**Kick-off: powered above-knee leg for gait research**

Our gait laboratory needs a powered above-knee prosthesis for the right leg. We will build it for our own walking trials, about three legs a year, and will rebuild and instrument it between studies. The wearer weighs 80 kg, walks on the level at 1 m/s, and sits down and stands up. All work is indoors and dry.

**What it must do**
- Carry 1,000 N at the socket.
- Knee: 70 N m peak in walking and in standing up from a chair, 180 degrees a second, 0 to 85 degrees of bend.
- Ankle: 130 N m peak, 100 degrees a second, 25 degrees toes down and 15 up.
- In early stance the knee should give elastically by at least 12 degrees and spring back without the motor holding the load. In swing it must bend freely. The change may take 0.5 s.
- Ankle stiffness must be adjustable between trials by at least 1.5 to 1, without tools.
- We want to study passing energy from the bending knee to push-off. This must be switchable in every stride.
- On a stop or a power failure the knee may yield slowly, but must not go free.

**What it must fit**
- Knee axis 505 mm above the floor, to match the sound leg.
- A right sports shoe, size EU 43.
- A socket made to the wearer's limb scan, joined by the standard prosthetic pyramid with four M6 on a 36 mm square.
- 24 V and 320 W from our cabinet, with short peaks above that. Battery and real-time controller stay off the leg, on a tether.

**Limits**
- 7 kg with socket and shoe.
- Below the socket, nothing except the tethers may stand more than 90 mm to either side of the leg's centre line.
- €20,000 a leg for parts and bought work, with any one-off tooling counted in.

Choice of processes and suppliers is open.

## Design

**1. Three load cases set the structure**

- Standing: 80 kg is 785 N, so 1,000 N leaves about a quarter for walking.
- Push-off: 130 N m at the ankle, which also bends the shank.
- Standing up: 70 N m at the knee.

The knee must also carry early stance in every step. That is a holding load, so I treat it apart from the drive.

**2. A screw in front of the knee, not a gearbox across it**

A rotary gearbox on the knee axis is the obvious layout. But a 32 mm planetary head peaks at about 20 N m, so 70 N m needs a much larger one, just where width is short.

Instead, a 100 W motor stands upright in front of the knee. Through a 5.8:1 head it turns an 8 × 2 mm ball screw. To straighten the knee, the nut draws a carriage down, and two tie rods pull on a crank pin 26 mm from the knee axis.

- Force: 70 / 0.026 = 2.7 kN, against the screw's 4.5 kN static rating.
- Speed: 16,000 rpm / 5.8 × 2 mm = 92 mm/s, or 203 degrees a second at 26 mm.

The crank pin sits 35 degrees below the horizontal, so its lever is longest in mid-range. The lever is about 20 mm with the knee straight and 17.5 mm at 90 degrees. I accept that loss for a simple crank, but not the missing torque: at 85 degrees, 70 N m takes 70 / 0.019 = 3.7 kN, so knee motor, gearhead, servo drive and thrust bearings must be stronger at the same speed, at some cost in weight. Whether they fit between the side plates and clear the socket must still be checked.

**3. Springs between carriage and rods**

A slider floats between two die springs, so that heel strike doesn't hit the screw directly. The upper one, 224 N/mm, is compressed 7 mm at the end of its travel: 1.57 kN, or about 40 N m in mid-range. Pins then make the drive rigid, before the spring is overloaded.

The slider pulls 20 mm behind the screw. That moment goes through four bronze gibs into hard-anodised ways in the side plates.

**4. A strut carries early stance**

The motor could hold the knee, but it is good for only 23 N m continuously. So a sprung strut stands behind the knee, 27 mm from the axis. A small motor runs a nut up a Tr8 × 1.5 screw until it meets a 297 N/mm spring.

- Give: 7 mm on 27 mm is 15 degrees.
- Load: with 1 mm of fitted compression, 8 × 297 = 2.4 kN, or about 64 N m.
- Swing: at 95 degrees the strut has shortened by 30 mm. The nut backs off by 31 mm, which takes 0.37 s at 84 mm/s.

The thread locks itself, so the nut needs no power to stay put.

**5. The ankle motor goes inside the shank**

Laid across the ankle, motor and head alone would be 102 mm long. Upright, they stand in the shank tube, and a 10:1 hypoid pair turns the corner. With the 86:1 head the ratio is 860:1. At 130 N m the head gives 13 N m plus mesh losses, of its 20 N m peak.

The tube is 36 mm outside and 32.4 inside. Push-off bends it at 130,000 / 1,575 = 83 MPa, against about 500 at 7075's yield. Fatigue at the flange's 0.8 mm root must still be worked out.

The gears push apart. A bronze thrust screw backs the crown behind the mesh, 0.05 mm clear.

**6. One spring, with adjustable preload**

Changing springs between trials would need tools. Instead, the crown turns a 53 mm moment arm, and two 10 mm links pull a rod that compresses one 129 N/mm spring whichever way the foot turns. Near neutral, stiffness is the preload force times (53 + 53²/10) = 334 mm. A motor-driven nut varies the compression from 1 to 5.5 mm, which gives 0.75 to 4.1 N m per degree. Backing off to 2 mm would do near neutral, but at the end of the spring's 6.1 mm of travel it would leave only (5.5 + 6.1) / (2 + 6.1) = 1.4 to 1.

The links' side force goes to rollers in steel tracks, not to the rod. A second spring helps to push the toes down, and acts only when they are up.

**7. A rope from knee to heel**

Regenerating through one motor and driving the other would lose energy in two gear trains. A 2.5 mm HMPE rope is direct. It runs from a ratchet drum over a pulley 13 mm off the knee axis, and down to a sprung piston in the heel. A solenoid pawl switches it.

The piston's spring reaches 19 × 55.8 = 1.06 kN. The drum slips at 14 N m / 11.35 mm = 1.23 kN at most, against about 2.5 kN for the rope at its knot.

**8. What three legs a year and €20,000 decide**

A mould or casting pattern would be spread over three legs, so the structure is milled or turned from stock. Motors, hypoid pair, ball screw, die springs and wrapped bushes come from catalogues. Indoor use lets me leave out seals and an outer cover, which also keeps the leg open for instruments. But the knee's crank and carriage could crush a finger. A rigid guard, held to the motor holder by four screws, closes the carriage's front and sides. The crank, where the knee folds, and the back, where the strut swings, still lie open. They need a removable flexible guard, whose folds and fastening must be worked out over the knee's whole range.

**9. Boards inside, rope outside**

The main board, knee drive and knee encoder lie flat on the inner plate. Ratchet and rope take the outer side, and the ankle's drive sits behind. Both tethers, which keep battery and real-time controller off the leg, are clipped to posts on the board carrier, so a tug doesn't reach the plugs. The preload motor's leads have a bow behind the ankle for its movement.

On a stop or a power failure, a relay loads the knee motor with a resistor and diodes, and the motor brakes itself.

**Making**

- Milled 7075: side plates, knee block, motor holder, knee base, carriage ends, slider, ankle fork, cheeks, sole plate. Inside corners follow the cutter's radius.
- Turned 7075: shank tube, carriage tube, rope piston.
- 42CrMo4, used as sold: axles, moment arm, links, roller tracks, lock screw.
- Tool steel, hardened: ratchet wheel and pawl.
- Bronze, where parts slide: gibs, lock nut, preload nut, thrust screw.
- Laser-cut sheet: bearing cap and sensor shelf.
- Sintered PA12: socket, foot shells, ratchet guard and carriage guard, whose free shapes need no tool.

**Assembly and service**

1. Join crown and moment arm. Fit them with the axle in the fork, then shim the pinion and set the thrust screw.
2. Close the foot's cheeks round the spring unit. Add sole plate, shells and heel bar.
3. Screw the ankle motor into the tube, and the tube to the fork.
4. Build the carriage on its screw and stand it in the base. Add motor holder, outer plate, knee block and stance strut, then close with the inner plate.
5. Fit the drum with its rope, then pawl and guard. Clamp the knee on the tube with both axes parallel.
6. Fit boards, carriage guard and cables, thread the rope and knot it under its piston with the heel shell taken off, then refit the shell and fit socket and shoe.

For service, the thrust screw is reached by taking off the sensor arm. It is set again when its gap has worn to 0.1 mm.

**Check against the brief**

| Target | Verdict |
|---|---|
| 1,000 N at the socket | To be tested |
| Knee 70 N m | Missed over part of the range: 70 in mid-range, about 54 straight, 51 at 85 degrees, where standing up begins. The stronger thrust bearings' static rating at 3.7 kN must still be confirmed |
| Knee 180 degrees/s | Met unloaded: 203 at the slowest place. The speed under the swing's load must be worked out for the stronger motor |
| Knee 85 degrees | Met: 95 |
| Ankle 130 N m | To be tested. The gearhead has room, and so has the tube, fatigue apart; the mesh is the weak spot, and I estimate that it opens by 0.11 mm |
| Ankle 100 degrees/s | To be tested: 115 intended, at 16,500 motor rpm |
| Ankle 25 down, 15 up | Met: 30 and 20 |
| Elastic stance, 12 degrees | Met in travel: 15. The lock's bearing must be confirmed at 2.4 kN |
| Free swing, change in 0.5 s | To be tested: the strut lets go in 0.37 s plus acceleration, but the knee motor must then follow the swing |
| Ankle stiffness 1.5 to 1 | Met by calculation. Near neutral: 5.5 toes down, 3.1 toes up, where the second spring adds its share. At the end of the series spring's 9.6 degrees, with the rod's 6.1 mm of travel: (5.5 + 6.1) / (1 + 6.1) = 1.6 to 1. Toes up, the second spring adds about 9 N m to both torques, (162 + 9) / (99 + 9) = 1.58, so it must be measured there. At 1 mm the series spring reaches its stop at 129 N/mm × 7.1 mm × 108 mm of lever = 99 N m, so the roller tracks' ends must be tested under push-off |
| Switchable energy transfer | To be tested; the pawl lifts only once the rope is slack |
| Yields slowly on a stop | To be tested: I estimate 70 degrees/s under 50 N m with the present knee motor, and the stronger one must brake as well. There is no mechanical brake |
| Knee axis, shoe, pyramid, socket | Met but for the socket: 505 mm, EU 43, four M6 on 36. The socket is modelled from plain circles, which the wearer's limb scan must replace |
| 24 V, 320 W | Voltage met, power not shown: 320 W is about 13 A, but the two main motors are rated at 300 W before losses, so the mean draw in walking and standing up must be worked out. The stronger knee drive may raise the 35 A peak, which cabinet and plugs must bear |
| 7 kg | To be weighed: 6.09 kg by estimate, as modelled. The stronger knee drive, the flexible guard and, if needed, a steel fork must share the other 0.91 kg |
| 90 mm to either side of the centre line | Met: about 79 at the solenoid's leads, 73 at the inner cables |
| €20,000 | Not costed. Stock material, catalogue drives and no tooling serve it |

The fork's leg roots, at an estimated 180 MPa, need inspection during the trials. A crack there would drop the wearer, so the fork must first pass the cyclic test of ISO 10328, and be made of steel if it fails.

Stronger knee drive, flexible guard, a socket from the limb scan and a proven fork are not yet in the model below, and hold up its release.

design.py (build123d, millimetres) builds the pieces and their assembly, and ends with product, the parts list, where each made piece names the folder of its shop programs. Its other words: bodies: what moves as one, the first standing still; joins: how the copies of a body hold; joints: a tree, each at 0 in the pose drawn; stops: copies that meet at the end of a range; loops: pins that close a linkage; couples: gears, screws, belts and cables; followers: pushed along until they touch; springs: their two ends; cables: drawn only; order: each copy with the way it comes from, and how far; show: about six seconds of the product at work; along: threaded on before the wire is fixed; carries: the load of its use; yearly: how many are made in a year; spec: the ratings, loads, sizes and flows of such a product; drives: what moves each axis; balances: it walks, flies, swims or balances; unit: two parts of one bought reducer or screw. Part 1 of 5:

FILE: design.py
"""Powered above-knee prosthesis, right leg: a series-elastic knee with a stance lock and an energy
transfer rope, over a variable-stiffness ankle. The toes point to -y, the inner side is +x."""
from functools import cache
from math import acos, atan2, ceil, cos, degrees, hypot, pi, radians, sin, tan

from build123d import *


# ---- Axes; the shank tube stands on x = y = 0
KNEE_Y, KNEE_Z, KNEE_FLEXION = 16, 505, 95
ANKLE_Y, ANKLE_Z, TOES_DOWN, TOES_UP = -14, 125, 30, 20
AXLE_D = 12

# ---- Standard parts
PITCH = {2: 0.4, 2.5: 0.45, 3: 0.5, 4: 0.7, 5: 0.8, 6: 1, 8: 1.25}  # ISO 261, coarse
CLEAR = {2: 2.4, 2.5: 2.9, 3: 3.4, 4: 4.5, 5: 5.5, 6: 6.6}  # ISO 273, medium
CAP_HEAD = {2: (3.8, 1.5), 2.5: (4.5, 2), 3: (5.5, 2.5), 4: (7, 3), 5: (8.5, 4)}  # ISO 4762: across, key
SUNK_HEAD = 2.24  # ISO 10642: across, in diameters
B626 = (6, 19, 6)  # ISO 15: bore, outside, width
B30202, CUPS_L = (15, 35, 23.5), 20  # ISO 355, a pair back to back: bore, outside, width over the cones; width over the cups
TRACK_ROLLER, NEEDLE_CAGE = (6, 19, 10), (10, 24, 2)  # STO 6 and AXK 1024: bore, outside, width
SHAFT_NUT, SPLINE = (25, 5), (14, 7.9, 6.9)  # DIN 981 KM2: across, high; DIN 5480 8 x 0.5: teeth, tip, root
DOWEL = (4, 8)  # ISO 2338
ARM_DOWEL, SPRING_PIN_WALL, SPRING_PIN_SLOT = (4, 12), 0.8, 0.3  # ISO 8752, as it sits in its H12 hole; free, it is 4.5 across
MAGNET, MAGNET_SEAT, MAGNET_CUP = (6, 2.5), (6.1, 2.5), (9, 4)
LEAD_IN, RUN, PRESS = 0.4, 0.04, 0.02  # chamfer of seats and shaft ends; play of a running shaft; a press seat is so much under size
CENTRE_D = 2.5
PIN_D, PIN_SEAT, PIN_BUSH_D, SPRING_BUSH_D = 6, 5.95, 8, 12  # an f7 pin sits 0.02 to 0.04 tight in its seat
F7, BUSH_FLANGE_T, SHIM_T = 0.02, 1, 0.5  # ISO 3547: a wrapped bush is pressed into an H7 seat of its own size; its shaft is f7, so much under size
TRUNNION_D, TRUNNION_SEAT, TRUNNION_L, ROOT_R = 8, 7.97, 7.3, 0.4  # the pressed-in end of a pivot that carries on one side, and its journal's root
JOURNAL_D, JOURNAL_BUSH_D, END_WASHER = 10, 12, (4.3, 14, 1)  # what the rope's pulley and drum turn on, and the washer that keeps them there

# ---- Socket: rows of height, centre x, centre y, radius
SOCKET_Z, SOCKET_WALL, SOCKET_FLOOR = 550, 3.5, 8
SOCKET_ROWS = [(0, 0, 0, 38), (18, 2.5, 2.5, 39.5), (40, 5, 5, 42), (73, 7, 7, 49), (100, 7, 8, 56.5), (122, 7, 8, 61), (144, 7, 8, 64),
               (190, 6, 8, 72), (240, 4, 8, 80), (280, 2, 8, 86), (320, 0, 8, 91)]
SEAT_Z, SEAT_Y, SEAT_R, SEAT_FROM = 275, 68, 14, (90, 185)  # the wearer's ischium sits on the back wall's shelf: height, front, rounding, foot of the wall
SOCKET_CREST, SOCKET_FRONT_Z, SOCKET_TRIM_R, SOCKET_EDGE_R = 312, 284, 30, 1.2  # the outer wall rises over the hip; the inner one ends level with the shelf
END_PAD_H, END_PAD_T, END_PAD_R = 24, 10, 40  # the dished pad under the limb's end: rim, middle, dish
BRIM_Z, BRIM_H, BRIM_T, BRIM_SLOPE = 144, 27, 3, 9  # the band reaches lower behind
VALVE_Z, VALVE_TURN, VALVE_LEAN, VALVE_D, VALVE_H, VALVE_STEM = 65, 226, 13, 38, 8, 24
ADAPTER_W, ADAPTER_T, ADAPTER_HOLES = 50, 5, 36  # prosthetic four-hole pattern: M6 on a 36 square
BACKING_T, BACKING_POST_D, FLOOR_NIP = 4, 11, 0.1  # the posts are shorter than the socket's floor is thick, by the nip
DOME_D, DOME_H, PYRAMID_NECK, PYRAMID_H, PYRAMID_FLARE = 36, 5, 12, 11, 13  # standard four-sided pyramid
RECEIVER_Z, RECEIVER_D, SET_SCREW_Z = 7, 38, 16  # over the underside of the pyramid's plate

# ---- Knee block, about the knee axis
BLOCK_TOP, BLOCK_SLAB, BLOCK_HALF, BLOCK_CORE, BLOCK_HUB_R = 19, 16, 22.5, 15.8, 7.5
CRANK_R, CRANK_DIP, EYE_R = 26, 35, 6.5  # the lever is longest in the middle of the knee's range
CRANK = (-CRANK_R * cos(radians(CRANK_DIP)), -CRANK_R * sin(radians(CRANK_DIP)))
LOCK_ARM, CLEVIS_W, CLEVIS_FROM, EAR_R, BLOCK_ARCH = 27, 10.2, 15, 8.5, (12, -36, -26)
AXLE_FLAT, SMALL_FLAT, FLAT_L = 5.2, 2.5, 10  # flats for set screws: from the axis of 12 and of 6 mm shafts, and length
AXLE_SCREW_X, STOP_LAND = 11.5, 5
KEY, KEY_SINK, KEYWAY_TO = (4, 4, 28), 2.5, 7.8  # DIN 6885 A, tight in axle and block: wide, high, long; depth in the axle; the keyway's roof from the axis
KNEE_JOURNAL_D, KNEE_ROOT_R = 16, 0.8  # on the outer side, where the rope pulls
INNER_BUSH, OUTER_BUSH = (AXLE_D, 14, 20, 9), (KNEE_JOURNAL_D, 18, 24, 9)  # plain, since the knee only rocks: bore, outside, flange, length

# ---- Knee frame, about the knee axis
FRAME_HALF, PLATE_T, BOSS_T, BOSS_R = 23, 4, 9, 17.5
PLATE_OUT, BOSS_OUT = FRAME_HALF + PLATE_T, FRAME_HALF + BOSS_T
PLATE_OUTLINE = [(-35, -235, 3), (9, -235, 3), (9, -30, 3), (20, -22, -8), (0, 0, BOSS_R + 0.5), (-25, 26, -9), (-39, 27, 3), (-46, 27, 3),
                 (-46, -50, 3), (-34, -70, -10), (-34, -194, -10), (-35, -209, 3)]
BASE_SCREWS = [(y, z) for y in (-32, 5) for z in (-231, -214)]
HOLDER_SCREWS = [(-44, z) for z in (-45, -13, 19)]
FRAME_DOWELS = [(-32, -222.5), (-44, -29)]
BRIDGE_Y, BRIDGE_Z, BRIDGE_SCREWS = (3, 12), (-197, -161), [(7.5, -192), (7.5, -176)]
CARRIER_SCREWS = [(-18, -130), (6, -98), (-18, -62)]
SENSOR_SCREWS = [(-24, -20), (4, -34)]
HARNESS_SCREW, HARNESS_D = (5, -222.5), 7
COVER_SCREWS = [(-20, -77), (7, -77), (-8, -161)]
SENSOR_POST_D = 7
GUARD_FRONT, GUARD_SCREWS = -69, [(-56, -45), (-56, -21)]
GUARD_OUTLINE = [(-66, -230, 3), (-40, -232, 1), (-35, -209, -4), (-34, -194, 9), (-34, -70, 9), (-46, -50, -4), (-56, -21, 6),
                 (-65, -53, -3), (-68, -57, 1)]  # follows the side plates' front edges, 1 clear of them

# ---- Knee drive; heights over the floor
SCREW_Y, GUIDE_BACK, GUIDE_D, BUSH_D, SLIDER_BUSH_L = -37, 20, 8, 10, 15
HOLDER_Z, HOLDER_H, HOLDER_FRONT, HOLDER_BACK, HOLDER_R, SLEEVE_R, SLEEVE_H = 450, 88, 9, 13.5, 18, 20, 37
MOTOR_FACE, MOTOR_FLOOR, GEARHEAD_D, GEARHEAD_BORE, GEARHEAD_PILOT, GEARHEAD_PCD = 22, 4, 32, 32.4, 16, 26  # 32 mm planetary head
KNEE_MOTOR_L, KNEE_GEAR, BALL_SCREW_D, BALL_LEAD = 69, 5.8, 8, 2
SCREW_COLLAR = (9.4, 1.5)  # what the two screws bear on their bearings with: across, long
COUPLING_D, COUPLING_L, COUPLING_Z, COUPLING_SCREW_Z = 14, 16, 3.5, 12
DRIVE_PIN, DRIVE_PIN_Z, COUPLING_FLOAT = (2, 12), 3.5, 1  # the ball screw's end slides in the coupling, so that no thrust reaches the gearhead
HEAD_ROOM_HALF, BUFFER_HALF, BUFFER_BACK, BUFFER_PAD = 14.2, 13.5, 30, (8, 24)  # the carriage's head runs into the holder from below, up to two pads
PAD_D, PAD_T, PAD_PROUD, PAD_PLAY = 10, 3, 0.8, 0.6  # once a pad is squeezed, the block lands on metal
LEDGE_HALF, LEDGE_H, FLEXION_PAD_D, FLEXION_PAD_X, FLEXION_PAD_DOWN = 15, 13, 8, 9, 6
BASE_Z, BASE_H, NOSE_H, NOSE_R, BASE_FRONT, BASE_BACK = 267, 31, 14, 13, 22, 28
LUG_HALF, LUG_BACK, SLIT, PINCH_Y, PINCH_Z = 9, 41.5, 1.5, 36.5, (7, 24)
CAP_T, CAP_BORE, CAP_SCREWS = 4, 15.5, [(-13.5, 2), (13.5, 2)]
CARRIAGE_Z, CARRIAGE_L, CARRIAGE_STROKE, END_T, END_R, END_HALF, FOOT_HUB = 305, 106, 49, 8, 10.5, 15, 4  # the stroke: 38.3 for the knee's range, and the baseline spring's give
HEAD_WAY, FOOT_WAY, WAY_W, WAY_DEPTH = 44, 36, 8, 2  # grooves in the side plates, behind the screw
GIB_L, GIB_T, GIB_UP, GIB_STEM, GIB_LEAD, WING_W, STRUT_ROOM = 12, 2.4, 2, 6, 0.4, 7, 13.3
EXTENSION_GIVE, BASELINE_GIVE, HEAD_STOP_L, FOOT_STOP_L = 6.5, 10, 30, 20  # pins end the slider's travel before a spring is overloaded
SPRING_STOP_X, HEAD_STOP_BACK = 11.5, 4
TUBE_D, TUBE_SPIGOT, TUBE_BORE, CUP_D, CUP_L, HEAD_HUB = 16, 13, 10, 19.5, 18, 7
BALL_NUT_D, BALL_NUT_L, BALL_NUT_THREAD = 17.5, 16, 15
GUIDE_SINK = 2
SLIDER_Z, SLIDER_T, SLIDER_DROP, SLIDER_EAR, SLIDER_W, SLIDER_TOP_W = 359.5, 12, 14.5, 8.5, 14, 20
DIE_16, DIE_20, DIE_25 = (15.6, 8.3), (19.5, 10.2), (24.6, 12.6)  # ISO 10243: outside, inside
ROD_IN, ROD_T = 15.9, 4
ROD_PIN = (SCREW_Y + GUIDE_BACK - KNEE_Y - CRANK[0], SLIDER_Z - SLIDER_DROP - KNEE_Z - CRANK[1])
ROD_TAIL = (-22, -173)
ROD_OUTLINE = [(0, 0, EYE_R), (26.5, -47, 40), (-72, -103, -60), (*ROD_TAIL, 5.5), (*ROD_PIN, 7.5), (-61, -111, 60), (36.5, -47, -40)]
CLIP_GROOVE, CLIP_T, CLIP_D, PIN_HALF = 5, 0.7, 11, 22.3  # DIN 6799

# ---- Stance lock, along its strut from the lower pivot
LOCK_PIVOT = (-2, -151)
LOCK_L = hypot(LOCK_ARM - LOCK_PIVOT[0], LOCK_PIVOT[1])
LOCK_TILT = degrees(atan2(LOCK_ARM - LOCK_PIVOT[0], -LOCK_PIVOT[1]))
PIVOT_D, PIVOT_END, PIVOT_BUSH, PIVOT_EYE_R, PIVOT_FLOAT = 10, 8, 12, 9, 0.1
PIVOT_HALF = FRAME_HALF - BUSH_FLANGE_T - PIVOT_FLOAT  # with the flanges at their mean 0.95, the strut has 0.3 of end play between the side plates
CASE_HALF, CASE_BACK, CASE_Z, CASE_FLOOR, CASE_TOP, LID_T = 17, 29, 10.5, 19, 30, 8
LID_SCREWS, LID_COUNTERBORE = [(-13, -13), (13, -13), (-12.5, 24.5), (12.5, 24.5)], (6, 4)
MODULE, LOCK_TEETH, PRELOAD_TEETH, GEAR_FACE, BACKLASH = 0.5, (56, 20), (54, 28), 5, 0.05
LOCK_CENTRES, PRELOAD_CENTRES = MODULE * sum(LOCK_TEETH) / 2, MODULE * sum(PRELOAD_TEETH) / 2
SMALL_MOTOR_D, SMALL_MOTOR_PILOT, SMALL_MOTOR_PCD, SMALL_SHAFT, LOCK_MOTOR_L, LOCK_MOTOR_Z = 16, 6, 10, 3, 36, 35
LOCK_HUB_D, LOCK_SET_SCREW_Z, SMALL_ENCODER, SMALL_SHAFT_L, SMALL_HUB_D, SMALL_HUB_L = 12, 3, (10, 7), 15, 8.4, 4
LOCK_THREAD, LOCK_LEAD, LOCK_THREAD_END, LOCK_SCREW_END = 8, 1.5, 82, 113  # ISO 2904: Tr8 x 1.5
LOCK_STEM_D, LOCK_BORE, BUFFER = 6, 9, (13, 18, 1.5)
LOCK_NUT_Z, LOCK_NUT_L, LOCK_NUT_D, LOCK_NUT_FOOT, LOCK_NUT_ARM = 39.5, 32, 18, 9, 5
LOCK_GUIDE, LOCK_GUIDE_L = (13.5, 9), 50
LOCK_CAP, LOCK_CAP_T, LOCK_HEAD_D, LOCK_SLEEVE_D, LOCK_ROD_L = 13, 4, 16, 12, 66
LOCK_SPRING_L, LOCK_SEAT_T, LOCK_GIVE, RING_WIRE = 31, 3, 7, 1
LOCK_SEAT_Z = LOCK_L - LOCK_CAP - LOCK_CAP_T - LOCK_SPRING_L - LOCK_SEAT_T
LOCK_STROKE = LOCK_SEAT_Z - LOCK_NUT_Z - LOCK_NUT_L

# ---- Energy transfer, on the outer side, about the knee axis
DISC_D, DISC_T, DISC_THROW, DISC_DIP = 38, 6, 13, 30
THROW = (-DISC_THROW * cos(radians(DISC_DIP)), -DISC_THROW * sin(radians(DISC_DIP)))
DISC_OUT = BOSS_OUT + 1 + DISC_T
PULLEY_D, PULLEY_ROOT, PULLEY_W, ROPE_D = 27, 20, 6, 2.5
ROPE_X = -DISC_OUT - 0.1 - PULLEY_W / 2
DRUM, DRUM_W, DRUM_D, DRUM_ROOT, DRUM_GROOVE_W = (-10, -121), 15, 26, 20, 5.4  # the groove takes two turns of rope
RATCHET_R, RATCHET_ROOT, RATCHET_TEETH, RATCHET_FIRST = 16, 13.5, 15, 11
RATCHET_W, PAWL_T, PAWL, PAWL_PIN, PAWL_PIN_D, PAWL_THROW = 6, 4, (5, -102), (-12, 3.2), 3, 2.3
SLIP_RING, SLIP_WAVES = (18, 19.5, 0.25), (18, 1.2)  # tolerance ring between drum and ratchet wheel: hub, bore, strip; its waves and their radius
DRUM_POST_D, DRUM_POST_SEAT, DRUM_POST_HEAD, DRUM_BOSS_R, PAWL_BOSS_R = 14, 13.97, (16, 1.5), 12, 6.5
ROPE_END, ROPE_POCKET, ROPE_POCKET_R = (9.4, 4.5), (-2, 4.5, 5), 1.2  # the stop sleeve on the rope's end: from the drum's axis, across; its pocket: from, to, wide
PAWL_OUTLINE = [(0, 0, 5.5), (*PAWL_PIN, 3.2), (-19.3, -1.3, 0.6), (-12, -7.8, -8)]  # the tooth pushes straight at the pivot, so it doesn't hook
COIL_D, COIL_WIRE, COIL_L, COIL_LEG, COIL_LEG_R, COIL_FLOAT = 24, 1, 13.6, 4, 8.3, 0.15  # wound open: fully wound up, its coils take 12.5
COIL_SPIGOT_D = 16.5  # fully wound up, the spring's bore is 19
COVER_FRONT, COVER_BACK, COVER_TOP, COVER_WALL = -30, 21, -83, 2.5
COVER_DEPTH, COVER_KNEE, COVER_BOTTOM, COVER_FOOT = 37, -140, -170, 15
COVER_RIB, COVER_RIB_W, COVER_RIB_H = [(-26, -120), (-16, -115)], 2.5, 2  # on its front
ROPE_SLOTS, ROPE_SLOT_W = [(-22.5, -20, COVER_TOP), (5, 10.5, COVER_TOP), (11.5, 14, COVER_BOTTOM)], 7.5  # the rope's sway over the knee's range: from, to, height
LEAD_CLIP, LEAD_CLIP_D, CLIP_INSERT = (-55, -96), 3, (4, 4)  # on the cover's back: x, z
FAIRLEAD_BORE, FAIRLEAD_R, FAIRLEAD_THROAT = 3.2, 20, 5.5  # it flares on eight rope diameters
FAIRLEAD_D, FAIRLEAD_SEAT, FAIRLEAD_L, FAIRLEAD_HEAD = 9, 8.97, 8.5, (14, 6)
ROPE_GUIDE, ROPE_GUIDE_H, ROPE_GUIDE_FOOT, LEAD_CHANNEL = (16, -222.5), 9, (0, 12, 27, 6), (4, 1.5)  # the foot: front, back, high, thick
SOLENOID_X, SOLENOID_D, SOLENOID_L, SOLENOID_NOSE, CORE_FLAT = -52, 19, 28, 10, 2.3

# ---- Shank tube and ankle drive; heights over the floor
SHANK_D, SHANK_LOW_D, SHANK_STEP, SHANK_Z, SHANK_TOP, SKIRT_BORE = 36, 37, 241, 185.5, 296, 33
FLANGE_Z, FLANGE_T, FLANGE_D, FLANGE_PCD, FLANGE_SCREWS = 196, 5, 50, 44.5, 8
FLANGE_ROOT_R, SHELF_EAR_R = 0.8, 2.9
ANKLE_MOTOR_D, ANKLE_MOTOR_L, ANKLE_HEAD_L, ANKLE_SHAFT_L, ANKLE_GEAR = 30, 64, 38, 20, 86
CAPSULE, CAPSULE_D, CAPSULE_H, SHELF_T = (-22, -26), 17, 18, 2.5

# ---- Ankle, about its axis
FORK_IN, FORK_HALF, FORK_DECK, FORK_R, FORK_HUB_R = 15.5, 24.5, 41.5, 18, 17.5
FORK_WAIST, FORK_ROUND_Z, HORN = (-14, 28, -11), 27, (24.9, -16.5, 3)
STOP_AT, STOP_D, STOP_L, NOSE = 25, 10, 4.5, (-30, -3, 5)
FORK_WINDOW, FORK_WINDOW_Z, FORK_WINDOW_DEPTH = (22, 10), 55, 3.5
LOW_DECK, LOW_DECK_FRONT, LOW_DECK_R, CUP_LIP, CUP_ABUTMENT, CUP_SHIM_T = 37, -6, 8.5, 2.5, 32, 1  # under and over the pinion's bearings
LEG_ROOT_R = 3  # between the fork's legs and its low deck
THRUST_D, THRUST_PITCH, THRUST_L, THRUST_Z, THRUST_GAP = 10, 1, 10, 27, 0.05  # the thrust screw behind the crown's mesh
THRUST_TIP, THRUST_SLOT = (8.6, 2), (1.6, 2.5)  # across, long; wide, deep
AXLE_BUSH, AXLE_FLANGE, FORK_BUSH_L, CHEEK_BUSH_L = 14, 20, 9, 7
CROWN_D, CROWN_IN, CROWN_BACK, CROWN_FACE, CROWN_HUB, CROWN_TEETH = 72, 52, -14, -6.7, 36, 40
TOOTH_DEPTH, PRESSURE_ANGLE, CUTTER_AT, CUTTER_R, CUTTER_POINT = 2.4, 20, (21, 5), 25, 1  # the crown's gaps are arcs of a face mill
PINION_TEETH, PINION_D, PINION_LAND, PINION_Z, PINION_LEAD, PINION_COLLAR = 4, 17.6, 0.7, 22, 14, 19
HYPOID = CROWN_TEETH // PINION_TEETH
ARM_R, ARM_T, ARM_PCD, ARM_TIP_R, ARM_GIVE = 53, 6, 26, 4.7, 9.6
LINK_L, LINK_T, LINK_R, LINK_PIN_L, ROLLER_PIN_L = 10, 5, 6, 16, 36
CHEEK_IN, CHEEK_T, CHEEK_BOSS_T, CHEEK_BOSS_R = 25.5, 5, 7, 19
CHEEK_OUT, CHEEK_BOSS_OUT = CHEEK_IN + CHEEK_T, CHEEK_IN + CHEEK_BOSS_T
SENSOR_SPAN, SENSOR_ARM_T, SENSOR_ARM_IN, SENSOR_ARM_SCREWS = 31, 3, 33.2, [(8, 46), (20, 46)]
ANKLE_AXLE = (-34.2, 31)

# ---- Foot, about the ankle axis
INSOLE_Z, SOLE_T, LUG_H, LUG_W = 39, 5, 11, 11
SOLE_TOP = INSOLE_Z + SOLE_T - ANKLE_Z
SOLE_OUTLINE = [(-26, 68, 15), (-39, 42, 40), (-41, -50, 200), (-45, -105, 100), (-42.5, -140, 60), (-33, -168, 15),
                (28, -168, 15), (39, -138, 60), (43, -105, 100), (41, -50, 200), (39, 42, 40), (26, 68, 15)]  # fills the shoe
SOLE_LUGS, LUG_L, LUG_SCREWS = (27, -113), 22, 12
SPRING_SEAT = 2
HEEL_EAR, HEEL_BAR, HEEL_BAR_SCREWS = (52, -6), (38.5, 58, -12, 0), [(43, -6), (53, -6)]  # the bar: front, back, bottom, top
HEEL_ROPE, ROPE_BORE, TRANSFER_L, TRANSFER_GIVE, PISTON_D, PISTON_L = (-12, 52), 4, 50, 18, 20.2, 8
LINE_DIP = 26  # the spring line runs forward and down from the axis
GUIDE_AT, GUIDE_L, GUIDE_WALL, GUIDE_R, WING_H, WING_SCREWS, WING_DOWEL = 73, 33, 7, 13, 12, (6, 27), 16.5
TRACK_IN, TRACK_WALL, TRACK_SCREWS, TRACK_DOWEL = 8.5, 3.2, (52, 68), 60
SPRING_ROD_D, SERIES_L, PRELOAD_NUT_L, PRELOAD_FACE, PRELOAD_MOTOR_L = 10, 34, 8, 14, 46
PRELOAD_LESS, PRELOAD_MORE, STOP_WASHER = 3, 1.5, (5.3, 15, 1.2)
SPRING_ROD_FLAT, PRELOAD_NUT_HUB, PLUNGER_COLLAR = 7, 1, 3
PINION_BUSH, PINION_BORE_L, YOKE_POST, YOKE_POST_R, YOKE_R, YOKE_L = (4, 5.5, 4), 11, (10, -16), 3, 4.5, 25  # the preload pinion's outer bearing
PLUNGER, PLUNGER_D, PARALLEL_L, POST_H, POST_ENDS, POST_SCREWS = (17, -30), 10, 50, 10, (-7.5, 23), (9, 18.5)
POST_Z = SOLE_TOP - SPRING_SEAT + PARALLEL_L + PLUNGER_COLLAR
CHEEK_OUTLINE = [(0, 0, CHEEK_BOSS_R), (-46, 12, -22), (-84, -43, 9), (-113, -57.5, 9), (-122, -75, 4), (-126, SOLE_TOP, 0), (43, SOLE_TOP, 0),
                 (38, -70, 5), (53, -36, -20), (*HEEL_EAR, 6.5), (34, 34, -26)]
CHEEK_WINDOWS = [[(12, -66, 6), (12, -32, 6), (-22, -66, 6)], [(-48, -48, 5), (-76, -68, 5), (-44, -68, 5)]]

# ---- Foot shells, which fill the shoe; heights over the floor
SHELL_PLAY, SHELL_WALL, TOE_SHELL_BACK, TOE_SHELL_THROAT, HEEL_SHELL_FRONT, HEEL_SHELL_TOP = 0.3, 2.5, -100, -141, 30, 92
TOE_SCREWS, HEEL_SCREWS, INSERT, SHELL_BOSS_D = [(-22, -160), (20, -160)], [(6, 45), (22, 38)], (5, 6), 11

# ---- Electrics
BOARD_T, WASHER_T = 1.6, 0.5
MAIN_BOARD, MAIN_BOARD_AT, CARRIER_T, CARRIER_H = (76, 100), (24, 408), 2.5, 6
MAIN_HOLES = [(-33, 45), (33, 45), (-33, -8), (33, 8), (-16, -45), (16, -45)]
KNEE_BOARD = (-30, 12, -41, 15)  # about the knee axis: front, back, bottom, top
ANKLE_BOARD = (20, 38)
DRIVE, DRIVE_HOLES = (52, 51, 20), [(17, -9), (17, 9)]
KNEE_DRIVE_AT, ANKLE_DRIVE_Z = (-6, 322.5), 331.5
DRIVE_SCREWS = [(KNEE_DRIVE_AT[0] + u - KNEE_Y, KNEE_DRIVE_AT[1] + v - KNEE_Z) for u, v in DRIVE_HOLES]
POWER_PLUG, DRIVE_TERMINAL, MOTOR_PLUG, DATA_PLUG, SENSOR_PLUG = (10, 17, 16), (13, 22, 14), (11, 22, 19), (12, 20, 21), (6, 14, 9)  # socket and plug together
POWER_PLUG_AT, DRIVE_TERMINAL_AT, MOTOR_PLUG_AT, DATA_PLUG_AT = (30, 28), (-29.5, -37), (30.5, -10), (30, -37)
SENSOR_PLUGS_AT = [(-8, 39), (-4, -14), (4, -14), (12, -14), (20, -14), (21, 41)]  # knee, moment arm, foot, inertial unit, preload, lock
BUS_PLUG, BUS_PLUG_AT = (6, 12, 9), (12, 38)
BRAKE_PLUG, BRAKE_PLUG_AT, BRAKE_RESISTOR, BRAKE_RESISTOR_AT = (8.5, 20, 16), (-18, -5.5), (16, 21, 5), (-6, -182)  # the resistor lies on the outer plate
ENCODER_PLUG, KNEE_PLUG_AT = (6, 14, 6), (-9, -27)
DRIVE_PLUG, DRIVE_PLUGS_AT, DRIVE_WELL = (10, 19, 13), [(-10, 11), (-10, -11)], 10  # supply and bus, then motor
POWER_CORD_D, DATA_CORD_D = 6, 4
CLIP_POSTS, CLIP_TURNS, POST_HEIGHT, CLIP_REACH = [(53, 43), (39, -58)], (-50, 0), 15, 9  # strain relief of the two tethers

# ---- Shoe, size 43: rows of y, centre x, half width, and the upper's top or the sole's underside
SHOE_ROWS = [(-216, -6, 6, 48), (-213, -6, 14, 54), (-205, -5, 25, 60), (-190, -3, 35, 65), (-165, -2, 44, 71), (-135, -1, 48, 88), (-110, -1, 48, 112),
             (-85, 0, 46, 136), (-50, 0, 44, 150), (0, 0, 43, 152), (25, 0, 42, 148), (45, 0, 36, 136), (58, 0, 24, 118), (64, 0, 9, 98)]
SOLE_ROWS = [(-219, -6, 7, 30), (-216, -6, 16, 27), (-207, -5, 28, 23), (-191, -3, 38, 17), (-165, -2, 47, 8), (-135, -1, 52, 2), (-110, -1, 51, 0),
             (-85, 0, 47, 3), (-50, 0, 45, 9), (-15, 0, 45, 1), (25, 0, 46, 0), (48, 0, 40, 1), (63, 0, 27, 4), (70, 0, 9, 9)]
WELT = [(-230, 36, 0), (-195, 32, 60), (-135, 28, 80), (-60, 37, 80), (80, 37, 0)]
COLLAR = [(-96, 160, 0), (-88, 120, 6), (-52, 114, 20), (-14, 98, 30), (32, 103, 30), (80, 95, 0)]
SHOE_PANELS = [[(-128, 44, 4), (-104, 46, 4), (-84, 88, 4), (-100, 84, 4)], [(-90, 48, 4), (-58, 51, 4), (-56, 92, 5), (-70, 90, 4)],
               [(-44, 53, 4), (-20, 54, 4), (24, 94, 4), (-42, 90, 6)]]
VAMP_PANEL, THROAT = (0, -174, 54, 30), (0, -112, 30, 78)
TOE_CAP_END, TOE_CAP_T, TONGUE_STRAP_W = -195, 2.8, 7
MESH_T, OVERLAY_T, TREAD_T, SHOE_FULLNESS = 2.5, 1.4, 7, 2.7
EYELET_X, EYELETS = 20, (-148, -136, -124, -112, -101)


# ---------------------------------------------------------------- drawing aids
X, Y, Z = Vector(1, 0, 0), Vector(0, 1, 0), Vector(0, 0, 1)
LOW = (Align.CENTER, Align.CENTER, Align.MIN)
BOTH = (1, -1)


def ring_of(diameter, count, start=0):
    return [polar(diameter / 2, start + 360 * k / count) for k in range(count)]


def along_line(s):
    """A place on the foot's spring line, as y and z from the ankle axis."""
    return polar(s, 180 + LINE_DIP)


def side(x):
    return Plane.YZ.offset(x)


def level(z):
    return Plane.XY.offset(z)


def facing(point, out):
    """The place of a part whose own z looks along out."""
    return Plane(origin=point, x_dir=Y if abs(out.X) > 0.9 else (X - out * out.X).normalized(), z_dir=out).location


def wrap(circles):
    """The outline of a band drawn counter-clockwise round circles (u, v, r); it passes a negative radius as a hollow."""
    spans = []
    for (u0, v0, r0), (u1, v1, r1) in zip(circles, circles[1:] + circles[:1]):
        out = atan2(v1 - v0, u1 - u0) - acos((r0 - r1) / hypot(u1 - u0, v1 - v0))
        spans.append((out, (u0 + r0 * cos(out), v0 + r0 * sin(out)), (u1 + r1 * cos(out), v1 + r1 * sin(out))))
    with BuildSketch(mode=Mode.PRIVATE) as sketch:
        with BuildLine():
            for (u, v, r), (before, _, start), (after, end, onward) in zip(circles, spans[-1:] + spans, spans):
                turn = (after - before) % (2 * pi) if r > 0 else -((before - after) % (2 * pi))
                if r and 1e-6 < abs(turn) < 2 * pi - 1e-6:
                    ThreePointArc(start, (u + r * cos(before + turn / 2), v + r * sin(before + turn / 2)), end)
                Line(end, onward)
        make_face()
    return sketch.sketch


def corners(points):
    """A counter-clockwise polygon of (u, v, corner radius)."""
    circles = []
    for a, b, c in zip(points[-1:] + points, points, points[1:] + points[:1]):
        come, go = atan2(b[1] - a[1], b[0] - a[0]), atan2(c[1] - b[1], c[0] - b[0])
        turn = (go - come + pi) % (2 * pi) - pi
        r, inward = b[2] if turn > 0 else -b[2], come + turn / 2 + pi / 2
        circles.append((b[0] + r / cos(turn / 2) * cos(inward), b[1] + r / cos(turn / 2) * sin(inward), r))
    return wrap(circles)


def block(u0, u1, v0, v1, r=0):
    return corners([(u0, v0, r), (u1, v0, r), (u1, v1, r), (u0, v1, r)])


def panel(u, v, width, height, r):
    return block(u - width / 2, u + width / 2, v - height / 2, v + height / 2, r)


def plate(outline, plane, thickness, mode=Mode.ADD):
    extrude(plane * outline, amount=abs(thickness), dir=plane.z_dir * (1 if thickness > 0 else -1), mode=mode)


def spun(profile):
    """The solid of a half section of (radius, z), turned about z."""
    with BuildPart(mode=Mode.PRIVATE) as part:
        with BuildSketch(Plane.XZ):
            Polygon(*[p for p, q in zip(profile, profile[1:] + profile[:1]) if p != q], align=None)
        revolve(axis=Axis.Z)
    return part.part


def shaft(*steps, lead=LEAD_IN):
    """A stepped round along z, steps as (diameter, from, to), with both ends chamfered."""
    line = [(d / 2, z) for d, z0, z1 in steps for z in (z0, z1)]
    (r0, z0), (r1, z1) = line[0], line[-1]
    add(spun([(0, z0), (r0 - lead, z0), (r0, z0 + lead), *line[1:-1], (r1, z1 - lead), (r1 - lead, z1), (0, z1)]))


def holes(points, out, *steps, lead=0, far=0):
    """Holes from the face that looks along out; steps as (diameter, depth); lead and far chamfer the two mouths."""
    line = [(d / 2, -z) for (d, depth), (_, start) in zip(steps, ((0, 0), *steps)) for z in (start, depth)]
    (r0, _), (r1, z1) = line[0], line[-1]
    tool = spun([(0, 0), (r0 + lead, 0), (r0, -lead), *line[1:-1], (r1, z1 + far), (r1 + far, z1), (0, z1)])
    with Locations(*[facing(p, out) for p in points]):
        add(tool, mode=Mode.SUBTRACT)


def tapped(points, out, d, engaged):
    """Blind threads for screws that go in by engaged."""
    thread = ceil(2 * (engaged + 1.5 * PITCH[d]) + 0.2) / 2
    holes(points, out, (d, thread), (round(d - PITCH[d] + 0.01, 1), ceil(2 * (thread + 1.6 * PITCH[d])) / 2))


def seat(bearing):
    """A bearing's press seat, as a step of a hole."""
    return bearing[1] - PRESS, bearing[2]


def round_root(part, d, z, r):
    """Rounds the root of a journal of diameter d at its shoulder."""
    fillet([e for e in part.edges().filter_by(GeomType.CIRCLE).filter_by_position(Axis.Z, z - 0.01, z + 0.01) if abs(e.radius - d / 2) < 0.005], r)


def centre_hole(z):
    """For the lathe's tailstock, in the end that looks up."""
    add(spun([(0, z - CENTRE_D / 2 / tan(radians(30))), (CENTRE_D / 2, z), (0, z)]), mode=Mode.SUBTRACT)


def sunk(points, out, d, depth):
    holes(points, out, (CLEAR[d], depth), lead=(SUNK_HEAD * d - CLEAR[d]) / 2)


def on_side(x, points):
    return [(x, y, z) for y, z in points]


def on_level(z, points):
    return [(x, y, z) for x, y in points]


def gear_outline(teeth):
    """Involute teeth of 20 degrees; the first stands on +x."""
    pitch = MODULE * teeth / 2
    base, tip, root = pitch * cos(radians(20)), pitch + MODULE, pitch - 1.25 * MODULE
    roll = lambda r: tan(acos(min(base / r, 1))) - acos(min(base / r, 1))
    half = lambda r: degrees((pi * MODULE / 2 - BACKLASH) / (2 * pitch) + roll(pitch) - roll(r))
    flank = (root, pitch - 0.25 * MODULE, tip)
    with BuildSketch(mode=Mode.PRIVATE) as sketch:
        with BuildLine():
            for k in range(teeth):
                at, onward = 360 * k / teeth, 360 * (k + 1) / teeth
                ThreePointArc(*[polar(r, at - half(r)) for r in flank])
                RadiusArc(polar(tip, at - half(tip)), polar(tip, at + half(tip)), -tip)
                ThreePointArc(*[polar(r, at + half(r)) for r in flank[::-1]])
                Line(polar(root, at + half(root)), polar(root, onward - half(root)))
        make_face()
    return sketch.sketch


def between(rows, count=26):
    """Rows on a curve through the given ones that never overshoots them, closer together toward both ends."""
    steps = [hypot(b[0] - a[0], b[2] - a[2]) for a, b in zip(rows, rows[1:])]
    rates = [[(v - u) / h for u, v in zip(a, b)] for a, b, h in zip(rows, rows[1:], steps)]
    slopes = [rates[0], *([2 * p * q / (p + q) if p * q > 0 else 0 for p, q in zip(a, b)] for a, b in zip(rates, rates[1:])), rates[-1]]
    out = []
    for i in range(count):
        s, k = i * sum(steps) / (count - 1), 0
        while k < len(steps) - 1 and s > steps[k]:
            s, k = s - steps[k], k + 1
        t, h = s / steps[k], steps[k]
        out.append([(1 + 2 * t) * (1 - t) ** 2 * a + t * (1 - t) ** 2 * h * p + t * t * (3 - 2 * t) * b + t * t * (t - 1) * h * q
                    for a, b, p, q in zip(rows[k], rows[k + 1], slopes[k], slopes[k + 1])])
    return out


def arches(rows, fullness):
    """A smooth solid along y through arches (y, centre x, half width, crown z, foot z)."""
    wires = []
    for y, x, half, crown, foot in rows:
        angles = [pi * (k / 16 + sin(4 * pi * k / 16) * -0.03) for k in range(17)]
        reach = [(abs(cos(a)) ** fullness + abs(sin(a)) ** fullness) ** (-1 / fullness) for a in angles]
        points = [Vector(x + half * r * cos(a), y, foot + (crown - foot) * r * sin(a)) for a, r in zip(angles, reach)]
        wires.append(Wire([Edge.make_spline(points, parameters=angles), Edge.make_line(points[-1], points[0])]))
    return Solid.make_loft(wires)


# ---------------------------------------------------------------- socket and shoe
@cache
def socket_form(grow):
    with BuildPart(mode=Mode.PRIVATE) as part:
        for z, x, y, r in SOCKET_ROWS:
            with BuildSketch(level(z)):
                with Locations((x, y)):
                    Circle(r + grow)
        loft()
    return part.part


def valve_seat():
    """The middle of the valve's seat on the socket, and the way it looks."""
    (z0, _, _, r0), (z1, x, y, r1) = SOCKET_ROWS[2:4]
    dx, dy = polar(r0 + (r1 - r0) * (VALVE_Z - z0) / (z1 - z0) + 2.5, VALVE_TURN)
    return Vector(x + dx, y + dy, VALVE_Z), Vector(*polar(cos(radians(VALVE_LEAN)), VALVE_TURN), -sin(radians(VALVE_LEAN)))


ADAPTER_PATTERN = [(x * ADAPTER_HOLES / 2, y * ADAPTER_HOLES / 2) for x in BOTH for y in BOTH]


def seat_outline(wall):
    """The socket's back wall and shelf from the side."""
    (y, z), far = SEAT_FROM, 2 * SEAT_FROM[0]
    return wrap([(y + wall, z, 0), (far, z, 0), (far, SEAT_Z - wall, 0), (SEAT_Y + SEAT_R, SEAT_Z - SEAT_R, SEAT_R - wall)])


def make_socket():
    centre, out = valve_seat()
    reach, sky = SOCKET_ROWS[-1][3] + 20, SOCKET_ROWS[-1][0] + 20
    with BuildPart(mode=Mode.PRIVATE) as room:
        add(split(socket_form(-SOCKET_WALL), level(SOCKET_FLOOR), mode=Mode.PRIVATE))
        plate(seat_outline(0), side(-reach), 2 * reach, Mode.SUBTRACT)
    from_side = [(-reach, SOCKET_FRONT_Z, 0), (-50, SOCKET_FRONT_Z, SOCKET_TRIM_R), (-25, SOCKET_CREST, SOCKET_TRIM_R), (35, SOCKET_CREST, SOCKET_TRIM_R),
                 (SEAT_Y, SEAT_Z - 0.5, 15), (reach, SEAT_Z - 0.5, 0), (reach, sky, 0), (-reach, sky, 0)]
    from_front = [(-40, sky, 0), (40, SEAT_Z + 1, SOCKET_TRIM_R), (reach, SEAT_Z + 1, 0), (reach, sky, 0)]
    with BuildPart() as part:
        add(socket_form(0))
        with Locations(facing(centre - out * 9, out)):
            Cylinder(VALVE_D / 2 - 2, 9, align=LOW)
        add(room.part, mode=Mode.SUBTRACT)
        plate(seat_outline(SOCKET_WALL + 1), side(-reach), 2 * reach, Mode.SUBTRACT)
        plate(corners(from_side), side(-reach), 2 * reach, Mode.SUBTRACT)
        plate(corners(from_front), Plane.XZ.offset(-reach), 2 * reach, Mode.SUBTRACT)
        rim = [face for face in part.faces() if face.bounding_box().min.Z > SEAT_Z - 1]
        fillet([edge for face in rim for edge in face.edges() if sum(edge in other.edges() for other in rim) == 1], SOCKET_EDGE_R)
        holes([centre], out, (VALVE_STEM + 0.2, 12))
        holes(on_level(SOCKET_FLOOR + 70, ADAPTER_PATTERN), Z, (ADAPTER_W - ADAPTER_HOLES + 0.4, 70))
        holes(on_level(SOCKET_FLOOR, ADAPTER_PATTERN), Z, (BACKING_POST_D + 0.4, SOCKET_FLOOR), lead=0.5)
    return part.part


def make_end_pad():  # lies on the backing plate, and keeps the limb's end off it
    floor, (_, x, y, _) = SOCKET_FLOOR + BACKING_T, SOCKET_ROWS[1]
    with BuildPart() as part:
        add(socket_form(-SOCKET_WALL - 0.2))
        split(bisect_by=level(floor))
        split(bisect_by=level(floor + END_PAD_H), keep=Keep.BOTTOM)
        with Locations((x, y, floor + END_PAD_T + END_PAD_R)):
            Sphere(END_PAD_R, mode=Mode.SUBTRACT)
    return part.part


def make_backing_plate():  # four screws clamp the socket's floor between it and the receiver, and its posts limit the squeeze; bedded in epoxy, which seals it
    with BuildPart() as part:
        plate(panel(0, 0, ADAPTER_W, ADAPTER_W, 7), level(SOCKET_FLOOR), BACKING_T)
        with Locations(*on_level(FLOOR_NIP, ADAPTER_PATTERN)):
            Cylinder(BACKING_POST_D / 2, SOCKET_FLOOR - FLOOR_NIP, align=LOW)
        sunk(on_level(SOCKET_FLOOR + BACKING_T, ADAPTER_PATTERN), Z, 6, SOCKET_FLOOR + BACKING_T)
    return part.part


def make_brim_band():
    with BuildPart() as part:
        add(socket_form(BRIM_T))
        split(bisect_by=Plane(origin=(0, 0, BRIM_Z - BRIM_H), z_dir=(0, *polar(1, 90 - BRIM_SLOPE))))
        split(bisect_by=level(BRIM_Z), keep=Keep.BOTTOM)
        add(socket_form(0.05), mode=Mode.SUBTRACT)
    return part.part


def make_valve():
    with BuildPart() as part:
        Cylinder(VALVE_D / 2, VALVE_H, align=LOW)
        fillet(part.edges().group_by(Axis.Z)[-1], 4)
        shaft((VALVE_STEM, -4.5, 1), (12, 1, VALVE_H + 2))
    return part.part


def pyramid_dome():
    radius = (DOME_D ** 2 / 4 + DOME_H ** 2) / (2 * DOME_H)
    with BuildPart(mode=Mode.PRIVATE) as part:
        with Locations((0, 0, ADAPTER_T + DOME_H - radius)):
            Sphere(radius)
        split(bisect_by=level(ADAPTER_T))
    return part.part


def make_pyramid():
    top = ADAPTER_T + DOME_H + PYRAMID_H
    with BuildPart() as part:
        plate(panel(0, 0, ADAPTER_W, ADAPTER_W, 7), level(0), ADAPTER_T)
        add(pyramid_dome())
        for z in (ADAPTER_T + DOME_H - 2, top):
            width = PYRAMID_NECK + 2 * (z - ADAPTER_T - DOME_H) * tan(radians(PYRAMID_FLARE))
            with BuildSketch(level(z)):
                RectangleRounded(width, width, 1.5)
        loft()
        sunk(on_level(ADAPTER_T, ADAPTER_PATTERN), Z, 6, ADAPTER_T)
    return part.part


def pyramid_screws():
    """Where the four set screws bear on the pyramid's flanks, and the ways that their sockets look: front, inner, back, outer."""
    reach = PYRAMID_NECK / 2 + (SET_SCREW_Z - ADAPTER_T - DOME_H) * tan(radians(PYRAMID_FLARE))
    return [(Vector(*polar(reach, a), SET_SCREW_Z), Vector(*polar(cos(radians(PYRAMID_FLARE)), a), -sin(radians(PYRAMID_FLARE)))) for a in (270, 0, 90, 180)]


RECEIVER_TOP = SOCKET_Z - KNEE_Z - BLOCK_TOP


def make_receiver():
    with BuildPart() as part:
        shaft((RECEIVER_D, RECEIVER_Z, RECEIVER_TOP - 1), lead=1)
        plate(panel(0, 0, ADAPTER_W, ADAPTER_W, 7), level(RECEIVER_TOP), -6)
        add(pyramid_dome(), mode=Mode.SUBTRACT)
        plate(panel(0, 0, 23, 23, 5), level(0), RECEIVER_TOP, Mode.SUBTRACT)
        holes(on_level(RECEIVER_TOP, ADAPTER_PATTERN), Z, (6, 6))
        for tip, out in pyramid_screws():
            holes([tip + out * 16], out, (8, 15))
    return part.part


@cache
def upper_form(grow):
    """The shoe's upper, grown or shrunk by a thickness."""
    rows = between(SHOE_ROWS)
    grown = []
    for before, (y, x, half, top), after in zip(rows[:1] + rows, rows, rows[1:] + rows[-1:]):
        way = atan2(after[2] - before[2], after[0] - before[0])
        rise = (after[3] - before[3]) / (after[0] - before[0])
        grown.append((y - grow * sin(way), x, half + grow * cos(way), top + grow * min(hypot(1, rise * cos(way) ** 2), 1.5), 20 - abs(grow)))
    return arches(grown, SHOE_FULLNESS)


def over(line):
    """All that lies above a line drawn on the shoe's side."""
    return extrude(side(-70) * corners([*line, (line[-1][0], 200, 0), (line[0][0], 200, 0)]), amount=140, dir=X, mode=Mode.PRIVATE)


@cache
def sole_form(lift):
    return arches([(y, x, half, low + lift, 44) for y, x, half, low in between(SOLE_ROWS)], 9)


def tread_line():
    """The top of the tread, which wraps up the toe."""
    return [(-230, 50, 0), (-200, 50, 0), (-194, 16 + TREAD_T, 4), (-135, TREAD_T, 150), (-95, TREAD_T, 40), (-50, 24, 15), (-22, TREAD_T, 15), (45, TREAD_T, 60), (80, 14, 0)]


def make_shoe_tread():
    with BuildPart() as part:
        add(sole_form(0))
        add(over(tread_line()), mode=Mode.SUBTRACT)
        add(over(WELT), mode=Mode.SUBTRACT)
    return part.part


def make_shoe_midsole():
    with BuildPart() as part:
        add(sole_form(0))
        add(over(tread_line()), mode=Mode.INTERSECT)
        add(over(WELT), mode=Mode.SUBTRACT)
    return part.part


def shoe_room():
    """The room inside the upper, over the insole."""
    return split(upper_form(-MESH_T), level(INSOLE_Z), mode=Mode.PRIVATE)


def make_shoe_upper():
    with BuildPart() as part:
        add(upper_form(0))
        add(over(WELT), mode=Mode.INTERSECT)
        add(shoe_room(), mode=Mode.SUBTRACT)
        add(over(COLLAR), mode=Mode.SUBTRACT)
    return part.part


def make_shoe_cage():
    """Toe cap, mudguard, straps, eyestays, the tongue's strap and heel counter, stitched over the mesh."""
    with BuildPart() as part:
        add(upper_form(TOE_CAP_T))
        split(bisect_by=Plane.XZ.offset(-TOE_CAP_END))
        add(upper_form(OVERLAY_T))
        add(over(WELT), mode=Mode.INTERSECT)
        add(upper_form(0.1), mode=Mode.SUBTRACT)
        add(over(COLLAR), mode=Mode.SUBTRACT)
        for window in SHOE_PANELS:
            plate(corners(window), side(-70), 140, Mode.SUBTRACT)
        plate(panel(*VAMP_PANEL, 14), level(50), 100, Mode.SUBTRACT)
        plate(panel(*THROAT, 10) - panel(*THROAT[:2], TONGUE_STRAP_W, 2 * THROAT[3], 0), level(60), 100, Mode.SUBTRACT)
    return part.part


# ---------------------------------------------------------------- knee frame
GIBS = [(HEAD_WAY, CARRIAGE_L - END_T / 2), (FOOT_WAY, END_T / 2)]
KNEE_BUSH_X = BLOCK_HALF + BUSH_FLANGE_T


def side_plate(hand, bush):
    """What both side plates share; hand is 1 for the inner plate and -1 for the outer."""
    out = X * hand
    plate(wrap(PLATE_OUTLINE), side(0), hand * PLATE_T)
    with Locations(facing((0, 0, 0), out)):
        Cylinder(BOSS_R, BOSS_T, align=LOW)
    holes([(0, 0, 0)], -out, (bush[2] + 0.4, KNEE_BUSH_X - FRAME_HALF), (bush[1], BOSS_T))
    holes(on_side(0, BASE_SCREWS), -out, (CLEAR[4], PLATE_T))
    holes(on_side(0, HOLDER_SCREWS), -out, (CLEAR[3], PLATE_T))
    holes(on_side(0, FRAME_DOWELS), -out, (DOWEL[0], PLATE_T), lead=0.3)
    holes(on_side(0, [LOCK_PIVOT]), -out, (PIVOT_END, PLATE_T), lead=0.3)
    sunk(on_side(hand * PLATE_T, BRIDGE_SCREWS), out, 3, PLATE_T)
    for y, z in GIBS:  # the carriage's ways
        y, z = y + SCREW_Y - KNEE_Y, z + GIB_UP + CARRIAGE_Z - KNEE_Z
        plate(block(y - WAY_W / 2, y + WAY_W / 2, z - EXTENSION_GIVE - GIB_L / 2 - 3, z + CARRIAGE_STROKE + GIB_L / 2 + 3, 3.2), side(0), hand * WAY_DEPTH, Mode.SUBTRACT)


def make_inner_plate():
    with BuildPart() as part:
        side_plate(1, INNER_BUSH)
        with Locations(*[facing(p, X) for p in on_side(0, SENSOR_SCREWS)]):
            Cylinder(SENSOR_POST_D / 2, BOSS_T, align=LOW)
        holes(on_side(0, SENSOR_SCREWS), -X, (2.5, BOSS_T))
        holes(on_side(0, [*CARRIER_SCREWS, *DRIVE_SCREWS, HARNESS_SCREW]), -X, (3, PLATE_T))
    return part.part

def make_outer_plate():
    with BuildPart() as part:
        side_plate(-1, OUTER_BUSH)
        plate(wrap([(*DRUM, DRUM_BOSS_R), (*PAWL, PAWL_BOSS_R)]), side(-PLATE_T), PLATE_T - BOSS_T)
        holes(on_side(0, [DRUM]), X, (DRUM_POST_HEAD[0] + 0.4, DRUM_POST_HEAD[1]), (DRUM_POST_SEAT, BOSS_T))
        holes(on_side(0, [PAWL]), X, (TRUNNION_SEAT, BOSS_T), far=0.3)
        holes(on_side(0, [*COVER_SCREWS, BRAKE_RESISTOR_AT]), X, (3, PLATE_T))
    return part.part


LEDGE_TOP = KNEE_Z + CRANK[1] - EYE_R - PAD_PROUD - HOLDER_Z
LEDGE_BACK = KNEE_Y + polar(LOCK_ARM, -KNEE_FLEXION)[0] - EAR_R - PAD_PROUD - SCREW_Y
PAD_Y = KNEE_Y + CRANK[0] - SCREW_Y
FLEXION_PADS = [(hand * FLEXION_PAD_X, LEDGE_BACK, LEDGE_TOP - FLEXION_PAD_DOWN) for hand in BOTH]
BUFFER_Z = CARRIAGE_Z + CARRIAGE_L + CARRIAGE_STROKE + PAD_PROUD - HOLDER_Z
BUFFER_PADS = [(hand * BUFFER_PAD[0], BUFFER_PAD[1], BUFFER_Z) for hand in BOTH]
GEARHEAD_SCREWS = ring_of(GEARHEAD_PCD, 4, 45)
SMALL_MOTOR_SCREWS = ring_of(SMALL_MOTOR_PCD, 2)


def holder_section(front_r):
    """The motor holder from above: a slab, with the motor's barrel standing out in front and behind."""
    with BuildSketch(mode=Mode.PRIVATE) as sketch:
        add(block(-FRAME_HALF, FRAME_HALF, -HOLDER_FRONT, HOLDER_BACK, 1))
        Circle(HOLDER_R)
        if front_r > HOLDER_R:
            add(Circle(front_r, mode=Mode.PRIVATE) & block(-FRAME_HALF, FRAME_HALF, -FRAME_HALF, 0))
        creases = [v for v in sketch.vertices() if abs(v.X) < FRAME_HALF - 1.5 and min(abs(v.Y + HOLDER_FRONT), abs(v.Y - HOLDER_BACK)) < 0.01]
        fillet(creases, 5.2)
    return sketch.sketch


def ledge_outline(half, back):
    right = [(half + 6, 0, 0), (half + 6, HOLDER_BACK, 0), (half, HOLDER_BACK, 5.2), (half, back, 0.5)]
    return corners([*right, *[(-x, y, r) for x, y, r in right[::-1]]])


def make_motor_holder():
    frame = lambda points: [(y + KNEE_Y - SCREW_Y, z + KNEE_Z - HOLDER_Z) for y, z in points]
    with BuildPart() as part:
        plate(holder_section(HOLDER_R), level(0), HOLDER_H - SLEEVE_H)
        plate(holder_section(SLEEVE_R), level(HOLDER_H), -SLEEVE_H)
        plate(ledge_outline(LEDGE_HALF, LEDGE_BACK), level(LEDGE_TOP), -LEDGE_H)  # stops the knee at both ends of its range
        plate(ledge_outline(BUFFER_HALF, BUFFER_BACK), level(LEDGE_TOP), BUFFER_Z - LEDGE_TOP)  # stops the carriage
        plate(block(-HEAD_ROOM_HALF, HEAD_ROOM_HALF, 0, BUFFER_BACK), level(0), BUFFER_Z, Mode.SUBTRACT)
        holes(BUFFER_PADS, -Z, (FLEXION_PAD_D + 2 * PAD_PLAY, PAD_T - PAD_PROUD))
        holes([(0, PAD_Y, LEDGE_TOP)], Z, (PAD_D + 2 * PAD_PLAY, PAD_T - PAD_PROUD))
        holes(FLEXION_PADS, Y, (FLEXION_PAD_D + 2 * PAD_PLAY, PAD_T - PAD_PROUD))
        holes([(0, 0, HOLDER_H)], Z, (GEARHEAD_BORE, HOLDER_H - MOTOR_FACE), lead=LEAD_IN)
        holes([(0, 0, 0)], -Z, (GEARHEAD_BORE, MOTOR_FACE - MOTOR_FLOOR), (GEARHEAD_PILOT, MOTOR_FACE))
        holes(on_level(MOTOR_FACE, GEARHEAD_SCREWS), Z, (CLEAR[3], MOTOR_FLOOR))
        for hand in BOTH:
            tapped(on_side(hand * FRAME_HALF, frame(HOLDER_SCREWS)), X * hand, 3, 6)
            tapped(on_side(hand * FRAME_HALF, frame(GUARD_SCREWS)), X * hand, 3, 3.5)
            holes(on_side(hand * FRAME_HALF, frame(FRAME_DOWELS[1:])), X * hand, (DOWEL[0] - PRESS, 5.5), lead=0.3)
    return part.part


NOSE_OUTLINE = [(CAP_SCREWS[0][0], CAP_SCREWS[0][1] + SCREW_Y, 4.5), (0, SCREW_Y, NOSE_R), (CAP_SCREWS[1][0], CAP_SCREWS[1][1] + SCREW_Y, 4.5)]


def make_knee_base():
    frame = lambda points: [(y + KNEE_Y, z + KNEE_Z - BASE_Z) for y, z in points]
    edge = FRAME_HALF - 2
    with BuildPart() as part:
        plate(wrap([*NOSE_OUTLINE, (edge, 2 - BASE_FRONT, 2), (edge, BASE_BACK - 2, 2), (-edge, BASE_BACK - 2, 2), (-edge, 2 - BASE_FRONT, 2)]), level(0), NOSE_H)
        plate(block(-FRAME_HALF, FRAME_HALF, -BASE_FRONT, BASE_BACK, 2), level(NOSE_H), BASE_H - NOSE_H)
        lug = [(LUG_HALF + 5, 0, 0), (LUG_HALF + 5, BASE_BACK, 0), (LUG_HALF, BASE_BACK, 4.2), (LUG_HALF, LUG_BACK, 0.5)]
        plate(corners([*lug, *[(-x, y, r) for x, y, r in lug[::-1]]]), level(0), BASE_H)
        holes([(0, 0, 0)], -Z, (SHANK_D, SHANK_TOP - BASE_Z), (GEARHEAD_BORE, BASE_H), lead=LEAD_IN)
        holes([(0, SCREW_Y, 0)], -Z, (B626[1], 2 * B626[2]), (14, NOSE_H), lead=LEAD_IN)
        tapped([(x, y + SCREW_Y, 0) for x, y in CAP_SCREWS], -Z, 3, 6)
        for hand in BOTH:
            tapped(on_side(hand * FRAME_HALF, frame(BASE_SCREWS)), X * hand, 4, 6)
            holes(on_side(hand * FRAME_HALF, frame(FRAME_DOWELS[:1])), X * hand, (DOWEL[0] - PRESS, 5.5), lead=0.3)
        holes([(LUG_HALF, PINCH_Y, z) for z in PINCH_Z], X, (CLEAR[5], LUG_HALF), (5, 2 * LUG_HALF))
        plate(block(-SLIT / 2, SLIT / 2, 0, LUG_BACK), level(0), BASE_H, Mode.SUBTRACT)
    return part.part


def make_bearing_cap():
    with BuildPart() as part:
        plate(wrap([(x, y - SCREW_Y, r) for x, y, r in NOSE_OUTLINE] + [(0, 0, NOSE_R)]), level(0), CAP_T)
        holes([(0, 0, CAP_T)], Z, (CAP_BORE, CAP_T))
        holes(on_level(CAP_T, CAP_SCREWS), Z, (CLEAR[3], CAP_T))
    return part.part


def make_carriage_guard():  # keeps fingers off the carriage from the front and the sides; a push on its foot lands on the knee base's nose
    half, deep = FRAME_HALF + COVER_WALL, KNEE_Z - BASE_Z
    with BuildPart() as part:
        plate(wrap(GUARD_OUTLINE), side(-half), 2 * half)
        plate(block(-half, half, GUARD_FRONT, 0, 4), level(-deep), deep, Mode.INTERSECT)
        plate(block(-FRAME_HALF, FRAME_HALF, GUARD_FRONT + COVER_WALL, 0, 1.5), level(-deep), deep, Mode.SUBTRACT)
        for hand in BOTH:
            holes(on_side(hand * half, GUARD_SCREWS), X * hand, (CLEAR[3], COVER_WALL))
    return part.part


def make_bridge():  # the rear cross member, which carries the ankle's servo drive
    depth, height = BRIDGE_Y[1] - BRIDGE_Y[0], BRIDGE_Z[1] - BRIDGE_Z[0]
    with BuildPart() as part:
        plate(block(-FRAME_HALF, FRAME_HALF, 0, depth), level(0), height)
        for hand in BOTH:
            tapped([(hand * FRAME_HALF, y - BRIDGE_Y[0], z - BRIDGE_Z[0]) for y, z in BRIDGE_SCREWS], X * hand, 3, 6)
        holes([(-u, depth, ANKLE_DRIVE_Z + v - KNEE_Z - BRIDGE_Z[0]) for u, v in DRIVE_HOLES], Y, (3, depth))
    return part.part
